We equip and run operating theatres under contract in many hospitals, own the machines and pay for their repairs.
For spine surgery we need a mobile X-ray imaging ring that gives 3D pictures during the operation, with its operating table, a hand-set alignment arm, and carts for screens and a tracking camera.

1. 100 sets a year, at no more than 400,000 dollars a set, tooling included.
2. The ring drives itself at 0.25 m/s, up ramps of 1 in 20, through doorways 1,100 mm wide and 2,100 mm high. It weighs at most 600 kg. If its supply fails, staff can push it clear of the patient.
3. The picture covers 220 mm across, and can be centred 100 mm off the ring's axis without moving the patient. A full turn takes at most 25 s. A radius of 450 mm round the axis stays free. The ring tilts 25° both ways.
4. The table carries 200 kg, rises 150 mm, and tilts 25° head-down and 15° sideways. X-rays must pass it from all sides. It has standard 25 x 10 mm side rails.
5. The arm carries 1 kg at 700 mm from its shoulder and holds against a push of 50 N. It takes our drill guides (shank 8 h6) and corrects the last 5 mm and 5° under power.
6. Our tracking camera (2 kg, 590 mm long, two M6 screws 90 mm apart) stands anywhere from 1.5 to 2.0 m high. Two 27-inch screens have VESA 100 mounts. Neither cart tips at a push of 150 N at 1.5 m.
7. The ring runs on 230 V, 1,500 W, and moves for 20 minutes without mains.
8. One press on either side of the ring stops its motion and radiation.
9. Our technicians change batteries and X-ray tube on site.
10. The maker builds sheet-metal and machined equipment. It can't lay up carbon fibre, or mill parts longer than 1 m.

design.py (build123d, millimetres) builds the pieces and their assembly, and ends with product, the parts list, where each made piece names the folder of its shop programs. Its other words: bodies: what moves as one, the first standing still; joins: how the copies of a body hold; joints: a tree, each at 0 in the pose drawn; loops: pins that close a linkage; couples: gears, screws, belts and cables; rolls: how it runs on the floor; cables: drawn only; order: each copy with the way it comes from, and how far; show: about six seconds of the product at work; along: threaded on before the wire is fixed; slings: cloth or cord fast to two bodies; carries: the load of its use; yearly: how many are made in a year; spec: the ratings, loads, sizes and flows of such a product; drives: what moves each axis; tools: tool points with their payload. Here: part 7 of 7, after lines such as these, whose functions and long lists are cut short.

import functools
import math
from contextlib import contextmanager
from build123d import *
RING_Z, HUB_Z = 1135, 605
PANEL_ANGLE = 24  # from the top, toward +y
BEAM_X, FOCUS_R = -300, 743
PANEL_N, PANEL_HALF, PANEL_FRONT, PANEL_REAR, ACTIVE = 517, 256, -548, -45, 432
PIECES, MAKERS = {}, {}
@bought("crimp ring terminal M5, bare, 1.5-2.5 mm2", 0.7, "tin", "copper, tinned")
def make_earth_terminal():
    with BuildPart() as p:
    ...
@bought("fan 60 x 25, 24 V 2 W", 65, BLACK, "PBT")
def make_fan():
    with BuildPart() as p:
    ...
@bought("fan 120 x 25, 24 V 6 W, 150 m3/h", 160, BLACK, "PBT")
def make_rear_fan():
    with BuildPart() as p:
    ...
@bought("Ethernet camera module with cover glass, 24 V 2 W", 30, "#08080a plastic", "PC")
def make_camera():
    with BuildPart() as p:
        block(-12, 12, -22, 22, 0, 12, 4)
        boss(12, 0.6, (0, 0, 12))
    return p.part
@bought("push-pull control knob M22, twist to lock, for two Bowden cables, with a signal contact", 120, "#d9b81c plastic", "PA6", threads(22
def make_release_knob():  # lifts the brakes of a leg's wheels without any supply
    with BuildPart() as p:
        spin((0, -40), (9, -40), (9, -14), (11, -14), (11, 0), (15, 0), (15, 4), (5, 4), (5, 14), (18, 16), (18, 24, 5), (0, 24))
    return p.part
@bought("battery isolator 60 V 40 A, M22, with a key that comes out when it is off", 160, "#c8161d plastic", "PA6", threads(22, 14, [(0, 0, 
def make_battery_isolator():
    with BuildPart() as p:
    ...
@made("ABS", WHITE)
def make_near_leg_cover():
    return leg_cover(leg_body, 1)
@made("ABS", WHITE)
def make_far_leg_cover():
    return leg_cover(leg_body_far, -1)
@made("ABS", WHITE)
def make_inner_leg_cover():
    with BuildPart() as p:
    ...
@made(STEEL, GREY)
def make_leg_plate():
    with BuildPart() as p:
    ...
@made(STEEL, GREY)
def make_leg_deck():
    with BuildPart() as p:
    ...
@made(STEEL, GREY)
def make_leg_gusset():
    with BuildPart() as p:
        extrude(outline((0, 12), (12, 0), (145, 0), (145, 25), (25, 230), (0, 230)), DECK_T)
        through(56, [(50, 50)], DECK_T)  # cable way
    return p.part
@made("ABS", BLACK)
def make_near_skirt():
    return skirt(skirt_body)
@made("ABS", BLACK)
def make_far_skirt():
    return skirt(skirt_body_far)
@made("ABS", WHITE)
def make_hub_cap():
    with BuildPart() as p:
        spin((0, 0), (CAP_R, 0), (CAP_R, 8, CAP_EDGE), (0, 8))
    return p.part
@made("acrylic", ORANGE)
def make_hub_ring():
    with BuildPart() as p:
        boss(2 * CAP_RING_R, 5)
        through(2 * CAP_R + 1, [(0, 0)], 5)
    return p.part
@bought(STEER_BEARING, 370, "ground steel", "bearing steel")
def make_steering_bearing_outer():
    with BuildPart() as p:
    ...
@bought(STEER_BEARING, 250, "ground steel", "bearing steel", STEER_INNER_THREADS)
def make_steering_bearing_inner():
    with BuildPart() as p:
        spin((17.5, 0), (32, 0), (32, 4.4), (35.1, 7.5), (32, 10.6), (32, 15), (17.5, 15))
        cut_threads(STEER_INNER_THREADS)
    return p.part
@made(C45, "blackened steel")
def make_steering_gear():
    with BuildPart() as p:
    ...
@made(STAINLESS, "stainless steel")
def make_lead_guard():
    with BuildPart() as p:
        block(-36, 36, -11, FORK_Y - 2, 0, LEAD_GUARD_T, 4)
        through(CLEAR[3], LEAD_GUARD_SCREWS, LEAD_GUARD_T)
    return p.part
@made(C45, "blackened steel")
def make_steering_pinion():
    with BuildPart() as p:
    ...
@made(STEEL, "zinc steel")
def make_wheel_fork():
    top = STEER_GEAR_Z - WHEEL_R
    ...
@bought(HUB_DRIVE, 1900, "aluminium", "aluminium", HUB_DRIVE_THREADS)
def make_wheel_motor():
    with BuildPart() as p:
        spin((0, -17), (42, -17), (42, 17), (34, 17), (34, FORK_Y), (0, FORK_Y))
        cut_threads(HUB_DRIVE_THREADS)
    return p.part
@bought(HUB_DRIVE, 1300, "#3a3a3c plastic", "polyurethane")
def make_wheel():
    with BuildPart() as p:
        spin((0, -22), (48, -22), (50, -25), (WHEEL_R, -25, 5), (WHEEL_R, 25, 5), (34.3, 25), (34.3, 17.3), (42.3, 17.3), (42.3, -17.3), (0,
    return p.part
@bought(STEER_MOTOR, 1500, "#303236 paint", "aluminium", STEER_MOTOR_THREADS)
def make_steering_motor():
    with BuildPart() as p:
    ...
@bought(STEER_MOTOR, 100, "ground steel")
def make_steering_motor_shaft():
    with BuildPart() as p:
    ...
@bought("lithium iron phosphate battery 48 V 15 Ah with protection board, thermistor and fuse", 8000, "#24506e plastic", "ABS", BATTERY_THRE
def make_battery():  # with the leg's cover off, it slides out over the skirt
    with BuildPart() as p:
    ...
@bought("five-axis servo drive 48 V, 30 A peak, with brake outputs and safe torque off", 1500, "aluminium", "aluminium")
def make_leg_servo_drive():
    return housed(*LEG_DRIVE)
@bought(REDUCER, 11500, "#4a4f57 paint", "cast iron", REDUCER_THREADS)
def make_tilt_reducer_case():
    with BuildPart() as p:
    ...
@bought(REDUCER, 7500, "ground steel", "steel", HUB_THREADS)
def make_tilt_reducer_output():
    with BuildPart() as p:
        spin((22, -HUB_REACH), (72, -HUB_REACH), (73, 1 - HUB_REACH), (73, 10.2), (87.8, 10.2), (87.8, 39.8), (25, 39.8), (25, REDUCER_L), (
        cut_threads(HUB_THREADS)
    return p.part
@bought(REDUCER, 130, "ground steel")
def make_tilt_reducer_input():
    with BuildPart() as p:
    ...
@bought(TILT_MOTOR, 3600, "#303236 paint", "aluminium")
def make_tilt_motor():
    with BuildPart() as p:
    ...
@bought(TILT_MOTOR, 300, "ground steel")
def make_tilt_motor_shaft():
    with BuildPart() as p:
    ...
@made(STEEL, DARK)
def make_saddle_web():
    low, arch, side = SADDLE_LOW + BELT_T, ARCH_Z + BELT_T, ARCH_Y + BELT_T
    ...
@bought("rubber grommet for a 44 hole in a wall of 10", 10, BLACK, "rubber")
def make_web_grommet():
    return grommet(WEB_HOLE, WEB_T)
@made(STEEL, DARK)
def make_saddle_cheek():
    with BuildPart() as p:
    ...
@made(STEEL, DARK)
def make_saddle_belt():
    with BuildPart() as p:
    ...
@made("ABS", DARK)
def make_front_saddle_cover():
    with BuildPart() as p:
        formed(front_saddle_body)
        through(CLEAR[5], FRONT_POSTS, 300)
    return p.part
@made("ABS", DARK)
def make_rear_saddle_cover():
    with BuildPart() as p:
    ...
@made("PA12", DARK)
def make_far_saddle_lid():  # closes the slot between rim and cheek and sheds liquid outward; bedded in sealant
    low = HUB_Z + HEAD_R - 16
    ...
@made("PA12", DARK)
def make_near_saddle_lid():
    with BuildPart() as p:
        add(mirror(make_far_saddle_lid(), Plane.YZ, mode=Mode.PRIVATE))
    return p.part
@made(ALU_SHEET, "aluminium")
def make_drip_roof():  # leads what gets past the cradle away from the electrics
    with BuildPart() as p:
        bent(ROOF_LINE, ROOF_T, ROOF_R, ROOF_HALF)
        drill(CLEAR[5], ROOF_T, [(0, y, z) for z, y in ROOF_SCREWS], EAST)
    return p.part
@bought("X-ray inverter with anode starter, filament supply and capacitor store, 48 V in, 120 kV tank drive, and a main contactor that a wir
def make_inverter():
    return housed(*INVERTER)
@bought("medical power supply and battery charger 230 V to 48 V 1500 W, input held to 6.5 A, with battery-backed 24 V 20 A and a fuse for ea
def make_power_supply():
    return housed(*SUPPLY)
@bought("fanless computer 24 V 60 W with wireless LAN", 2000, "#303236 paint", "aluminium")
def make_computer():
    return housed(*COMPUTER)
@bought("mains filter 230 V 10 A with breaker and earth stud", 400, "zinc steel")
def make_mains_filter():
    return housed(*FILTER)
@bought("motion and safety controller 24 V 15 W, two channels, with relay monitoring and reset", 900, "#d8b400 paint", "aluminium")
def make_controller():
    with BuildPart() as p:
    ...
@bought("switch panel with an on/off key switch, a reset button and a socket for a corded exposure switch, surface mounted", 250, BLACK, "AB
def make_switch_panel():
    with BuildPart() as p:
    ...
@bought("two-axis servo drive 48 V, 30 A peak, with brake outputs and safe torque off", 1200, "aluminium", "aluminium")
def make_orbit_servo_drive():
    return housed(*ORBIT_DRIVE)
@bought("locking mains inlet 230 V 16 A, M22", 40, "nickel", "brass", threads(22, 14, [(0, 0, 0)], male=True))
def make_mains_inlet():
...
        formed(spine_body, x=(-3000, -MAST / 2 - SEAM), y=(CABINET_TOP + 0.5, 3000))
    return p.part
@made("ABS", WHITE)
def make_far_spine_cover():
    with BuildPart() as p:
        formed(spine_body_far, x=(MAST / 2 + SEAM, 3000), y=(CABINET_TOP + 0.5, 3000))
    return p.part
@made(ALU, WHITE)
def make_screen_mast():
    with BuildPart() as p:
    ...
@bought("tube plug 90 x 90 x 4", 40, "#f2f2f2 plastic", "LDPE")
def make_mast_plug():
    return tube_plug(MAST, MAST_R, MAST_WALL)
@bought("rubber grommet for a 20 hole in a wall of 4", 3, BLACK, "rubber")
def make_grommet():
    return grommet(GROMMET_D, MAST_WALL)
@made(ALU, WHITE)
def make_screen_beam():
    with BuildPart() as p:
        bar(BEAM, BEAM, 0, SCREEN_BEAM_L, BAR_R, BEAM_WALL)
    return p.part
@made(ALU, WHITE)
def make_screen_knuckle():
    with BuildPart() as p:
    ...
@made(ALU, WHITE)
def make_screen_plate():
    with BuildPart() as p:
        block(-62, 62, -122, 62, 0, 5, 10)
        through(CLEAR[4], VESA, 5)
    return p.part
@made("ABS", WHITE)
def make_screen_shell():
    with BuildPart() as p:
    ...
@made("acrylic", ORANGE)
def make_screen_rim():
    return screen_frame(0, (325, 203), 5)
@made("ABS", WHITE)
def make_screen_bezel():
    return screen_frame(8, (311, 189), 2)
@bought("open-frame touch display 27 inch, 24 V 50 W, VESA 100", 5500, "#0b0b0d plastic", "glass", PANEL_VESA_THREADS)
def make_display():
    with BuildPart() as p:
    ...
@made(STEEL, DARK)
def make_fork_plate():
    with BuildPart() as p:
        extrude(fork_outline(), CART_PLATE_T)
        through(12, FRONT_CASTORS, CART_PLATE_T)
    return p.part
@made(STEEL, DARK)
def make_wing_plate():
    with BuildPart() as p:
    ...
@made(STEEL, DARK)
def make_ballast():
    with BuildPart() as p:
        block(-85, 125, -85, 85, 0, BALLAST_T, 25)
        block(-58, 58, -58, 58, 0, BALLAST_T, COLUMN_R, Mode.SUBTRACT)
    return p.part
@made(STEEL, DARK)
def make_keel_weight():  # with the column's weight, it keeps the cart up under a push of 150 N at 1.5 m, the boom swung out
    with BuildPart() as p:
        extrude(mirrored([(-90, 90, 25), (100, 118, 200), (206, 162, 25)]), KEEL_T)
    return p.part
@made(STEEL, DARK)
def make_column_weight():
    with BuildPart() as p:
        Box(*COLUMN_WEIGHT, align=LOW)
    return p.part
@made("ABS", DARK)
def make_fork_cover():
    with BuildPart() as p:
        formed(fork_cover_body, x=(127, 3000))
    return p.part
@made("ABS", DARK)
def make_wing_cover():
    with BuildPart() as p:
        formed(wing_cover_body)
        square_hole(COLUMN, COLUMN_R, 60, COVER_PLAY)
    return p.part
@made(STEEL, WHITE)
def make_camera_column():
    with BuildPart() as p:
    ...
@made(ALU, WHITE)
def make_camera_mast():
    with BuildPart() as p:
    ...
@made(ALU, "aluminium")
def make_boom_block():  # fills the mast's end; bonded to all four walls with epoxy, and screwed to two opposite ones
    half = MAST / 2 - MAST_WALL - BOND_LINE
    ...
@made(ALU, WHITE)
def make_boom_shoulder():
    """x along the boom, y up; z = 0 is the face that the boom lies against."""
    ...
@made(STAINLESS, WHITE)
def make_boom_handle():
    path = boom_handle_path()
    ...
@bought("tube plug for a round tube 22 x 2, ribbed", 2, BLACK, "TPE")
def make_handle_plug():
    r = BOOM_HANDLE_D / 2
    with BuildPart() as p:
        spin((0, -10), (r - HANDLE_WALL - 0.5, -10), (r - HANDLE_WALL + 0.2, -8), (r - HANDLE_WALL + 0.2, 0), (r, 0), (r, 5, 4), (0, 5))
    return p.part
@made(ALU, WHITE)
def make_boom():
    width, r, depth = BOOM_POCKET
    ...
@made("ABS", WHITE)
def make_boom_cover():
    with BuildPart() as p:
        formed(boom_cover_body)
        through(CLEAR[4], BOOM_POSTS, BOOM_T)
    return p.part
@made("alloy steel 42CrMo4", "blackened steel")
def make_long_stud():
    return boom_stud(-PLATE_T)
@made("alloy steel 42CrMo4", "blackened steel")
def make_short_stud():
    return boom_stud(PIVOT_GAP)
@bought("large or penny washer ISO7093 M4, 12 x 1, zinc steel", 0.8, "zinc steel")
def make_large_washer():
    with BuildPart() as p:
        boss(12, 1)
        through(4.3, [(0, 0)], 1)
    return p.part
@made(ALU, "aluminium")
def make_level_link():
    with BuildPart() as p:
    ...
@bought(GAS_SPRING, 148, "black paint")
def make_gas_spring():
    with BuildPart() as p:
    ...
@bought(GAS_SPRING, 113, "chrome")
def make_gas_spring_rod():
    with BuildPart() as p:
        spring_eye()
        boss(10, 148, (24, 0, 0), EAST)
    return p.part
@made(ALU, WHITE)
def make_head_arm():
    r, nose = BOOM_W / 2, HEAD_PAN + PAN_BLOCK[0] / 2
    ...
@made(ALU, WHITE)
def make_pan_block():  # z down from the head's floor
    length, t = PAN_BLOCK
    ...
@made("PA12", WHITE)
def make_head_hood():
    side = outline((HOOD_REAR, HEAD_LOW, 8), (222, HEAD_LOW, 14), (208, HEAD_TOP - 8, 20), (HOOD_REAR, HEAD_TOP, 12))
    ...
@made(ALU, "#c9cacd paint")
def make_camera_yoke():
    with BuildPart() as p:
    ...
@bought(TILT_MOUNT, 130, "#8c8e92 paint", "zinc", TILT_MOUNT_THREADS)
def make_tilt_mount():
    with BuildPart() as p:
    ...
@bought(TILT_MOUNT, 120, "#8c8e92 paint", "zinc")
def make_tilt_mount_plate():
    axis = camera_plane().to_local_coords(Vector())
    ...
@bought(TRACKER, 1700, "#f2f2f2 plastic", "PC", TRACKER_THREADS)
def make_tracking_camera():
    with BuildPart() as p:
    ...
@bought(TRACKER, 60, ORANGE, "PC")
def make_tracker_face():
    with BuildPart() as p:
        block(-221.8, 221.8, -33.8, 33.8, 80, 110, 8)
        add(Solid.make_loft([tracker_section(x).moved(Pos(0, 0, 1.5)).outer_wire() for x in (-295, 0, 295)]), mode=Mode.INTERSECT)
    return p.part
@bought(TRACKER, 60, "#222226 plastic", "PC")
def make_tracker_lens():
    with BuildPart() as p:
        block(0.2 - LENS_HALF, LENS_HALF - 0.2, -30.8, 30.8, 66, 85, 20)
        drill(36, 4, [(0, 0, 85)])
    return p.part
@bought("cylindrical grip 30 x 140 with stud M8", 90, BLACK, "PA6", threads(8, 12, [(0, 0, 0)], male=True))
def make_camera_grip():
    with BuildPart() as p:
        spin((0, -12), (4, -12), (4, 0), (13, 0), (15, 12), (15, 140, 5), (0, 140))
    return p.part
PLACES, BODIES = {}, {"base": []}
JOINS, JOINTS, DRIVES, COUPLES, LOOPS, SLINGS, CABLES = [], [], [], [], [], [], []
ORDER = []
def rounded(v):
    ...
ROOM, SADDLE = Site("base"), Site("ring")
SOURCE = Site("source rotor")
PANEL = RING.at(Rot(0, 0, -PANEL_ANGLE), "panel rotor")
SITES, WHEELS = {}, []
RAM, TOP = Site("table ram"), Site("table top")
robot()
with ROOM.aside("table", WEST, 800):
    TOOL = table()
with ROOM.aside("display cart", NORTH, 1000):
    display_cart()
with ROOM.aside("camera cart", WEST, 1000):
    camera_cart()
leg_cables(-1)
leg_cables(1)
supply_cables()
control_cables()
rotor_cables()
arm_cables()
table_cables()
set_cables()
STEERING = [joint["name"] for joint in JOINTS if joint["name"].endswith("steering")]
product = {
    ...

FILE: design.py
    "pieces": PIECES,
    "bodies": BODIES,
    "joins": JOINS,
    "joints": JOINTS,
    "loops": LOOPS,
    "couples": COUPLES,
    "slings": SLINGS,
    "drives": DRIVES,
    "tools": [{"on": "Flat panel-1", "at": rounded(PANEL.point(0, PANEL_N, BEAM_X)), "payload_kg": 0},
              {"on": "Xray tank-1", "at": [BEAM_X, 0, RING_Z - FOCUS_R], "payload_kg": 0},
              {"on": "Tool guide-1", "at": rounded(TOOL.point(*GUIDE_AT, 0)), "payload_kg": 1}],
    "carries": [{"on": ["Leg board-1", "Hip board-1", "Hip board-2", "Hip board-3", "Hip board-4", "Pad board-1", "Pad board-2"], "newtons": 2000}],  # the patient
    "rolls": {"along": [1, 0, 0], "wheels": WHEELS},  # the ring alone rolls: the table stands, and the carts are pushed
    # Rails: 230 V from the inlet through filter and breaker of 10 A to the supply, which draws at most 6.5 A. 48 V 30 A, buffered by the two fused batteries, each behind a keyed isolator, in cables of 2 x 4 mm2
    # from a fused socket each to the inverter, the orbit drive and both leg drives. 24 V 20 A from a fused socket each to the stop board (4.5 A), the controller (4 A) and the computer (5 A).
    # Leg drive (30 A peak): tilt motor, two steering motors and two wheel motors, each with brake and encoder in one hybrid cable; its bus comes from the controller.
    # Orbit drive (30 A peak): both orbit motors with brakes and encoders, and the panel's read head; the source's read head, the front fans, the lamps and the docks hang on the controller.
    # Inverter: the tank, and the two rear fans.
    # Front slip ring: primary 2 and earth 1 on the 60 A tracks; anode 3, filament 2, the tank's switches 2 and 24 V 2 on the others; feedback and bus by Ethernet.
    # Its 24 V comes from the controller, for the collimator driver (four jaws, filter wheel, fan, the source's two guards) and two cameras.
    # Rear slip ring: 24 V and Ethernet, looped through the computer, to the flat panel and the two wing cameras; the panel's two guards and the two contact edges to the controller.
    # Earth: from the filter's stud to saddle and ring frame, on over the front slip ring to the tank and the source's back; from the cart's and the table's supply to their bases.
    # Stop: each of two channels runs through both buttons to a force-guided relay. Their contacts in series feed, by a cable each, safe torque off and the brakes
    # of the three drives (3.6 A) and the inverter's contactor. The controller reads the break contacts back, and nothing starts again before the reset button on the switch panel.
    # That panel also has the on/off key and the socket of the corded exposure switch.
    # The ring moves only while a key on its wireless tablet is held. The guards slow it 100 from anything and stop it at 10; a contact edge stops it on a touch.
    # Without supply, a knob on each leg lifts its wheels' brakes by Bowden cables, and the ring is pushed off the table along the bore; the knob's contact locks the leg drive.
    # Table: 230 V from its own inlet to its supply; 24 V 20 A, buffered by the battery, to the column's controller, and from this to the lift and both jacks (15 A in all).
    # The stop buttons of hand control and keypad lie in series in that controller's stop input.
    # Arm: 24 V 4 A through the stop button on the display cart to its socket and controller, which feeds seven brakes and six grip switches, and the four trim motors through the enabling band.
    # Display cart: inlet, supply, computer, and through this two displays. Its two sockets feed the arm and the camera cart by loose leads, which are left out.
    "cables": CABLES,
    "order": ORDER,
    "show": [{"move": {joint: 45 for joint in STEERING} | {"tilt": 15}, "seconds": 1},
             {"move": {joint: 0 for joint in STEERING} | {"tilt": 0, "panel orbit": PANEL_ANGLE, "filter wheel": 60} | {f"jaw {k}": 12 for k in (1, 2, 3, 4)}, "seconds": 1},
             {"move": {"source orbit": -360, "panel orbit": PANEL_ANGLE - 360}, "seconds": 3, "steady": True},
             {"move": {"table lift": 30, "table pitch": 3, "table roll": 5, "arm shoulder": 30, "arm wrist": -20, "boom lift": -20, "camera pan": -30, "screen fold": 25}, "seconds": 1},
             {"move": {"trim side": 6, "trim reach": 6, "trim roll": 8, "trim pitch": -5}, "seconds": 0.5}],
    # 520 kg for the ring; table 190, arm 11, display cart 98 and camera cart 131 are estimates
    "spec": {"grams": 950000, "volts": 230, "watts": 1500},
}
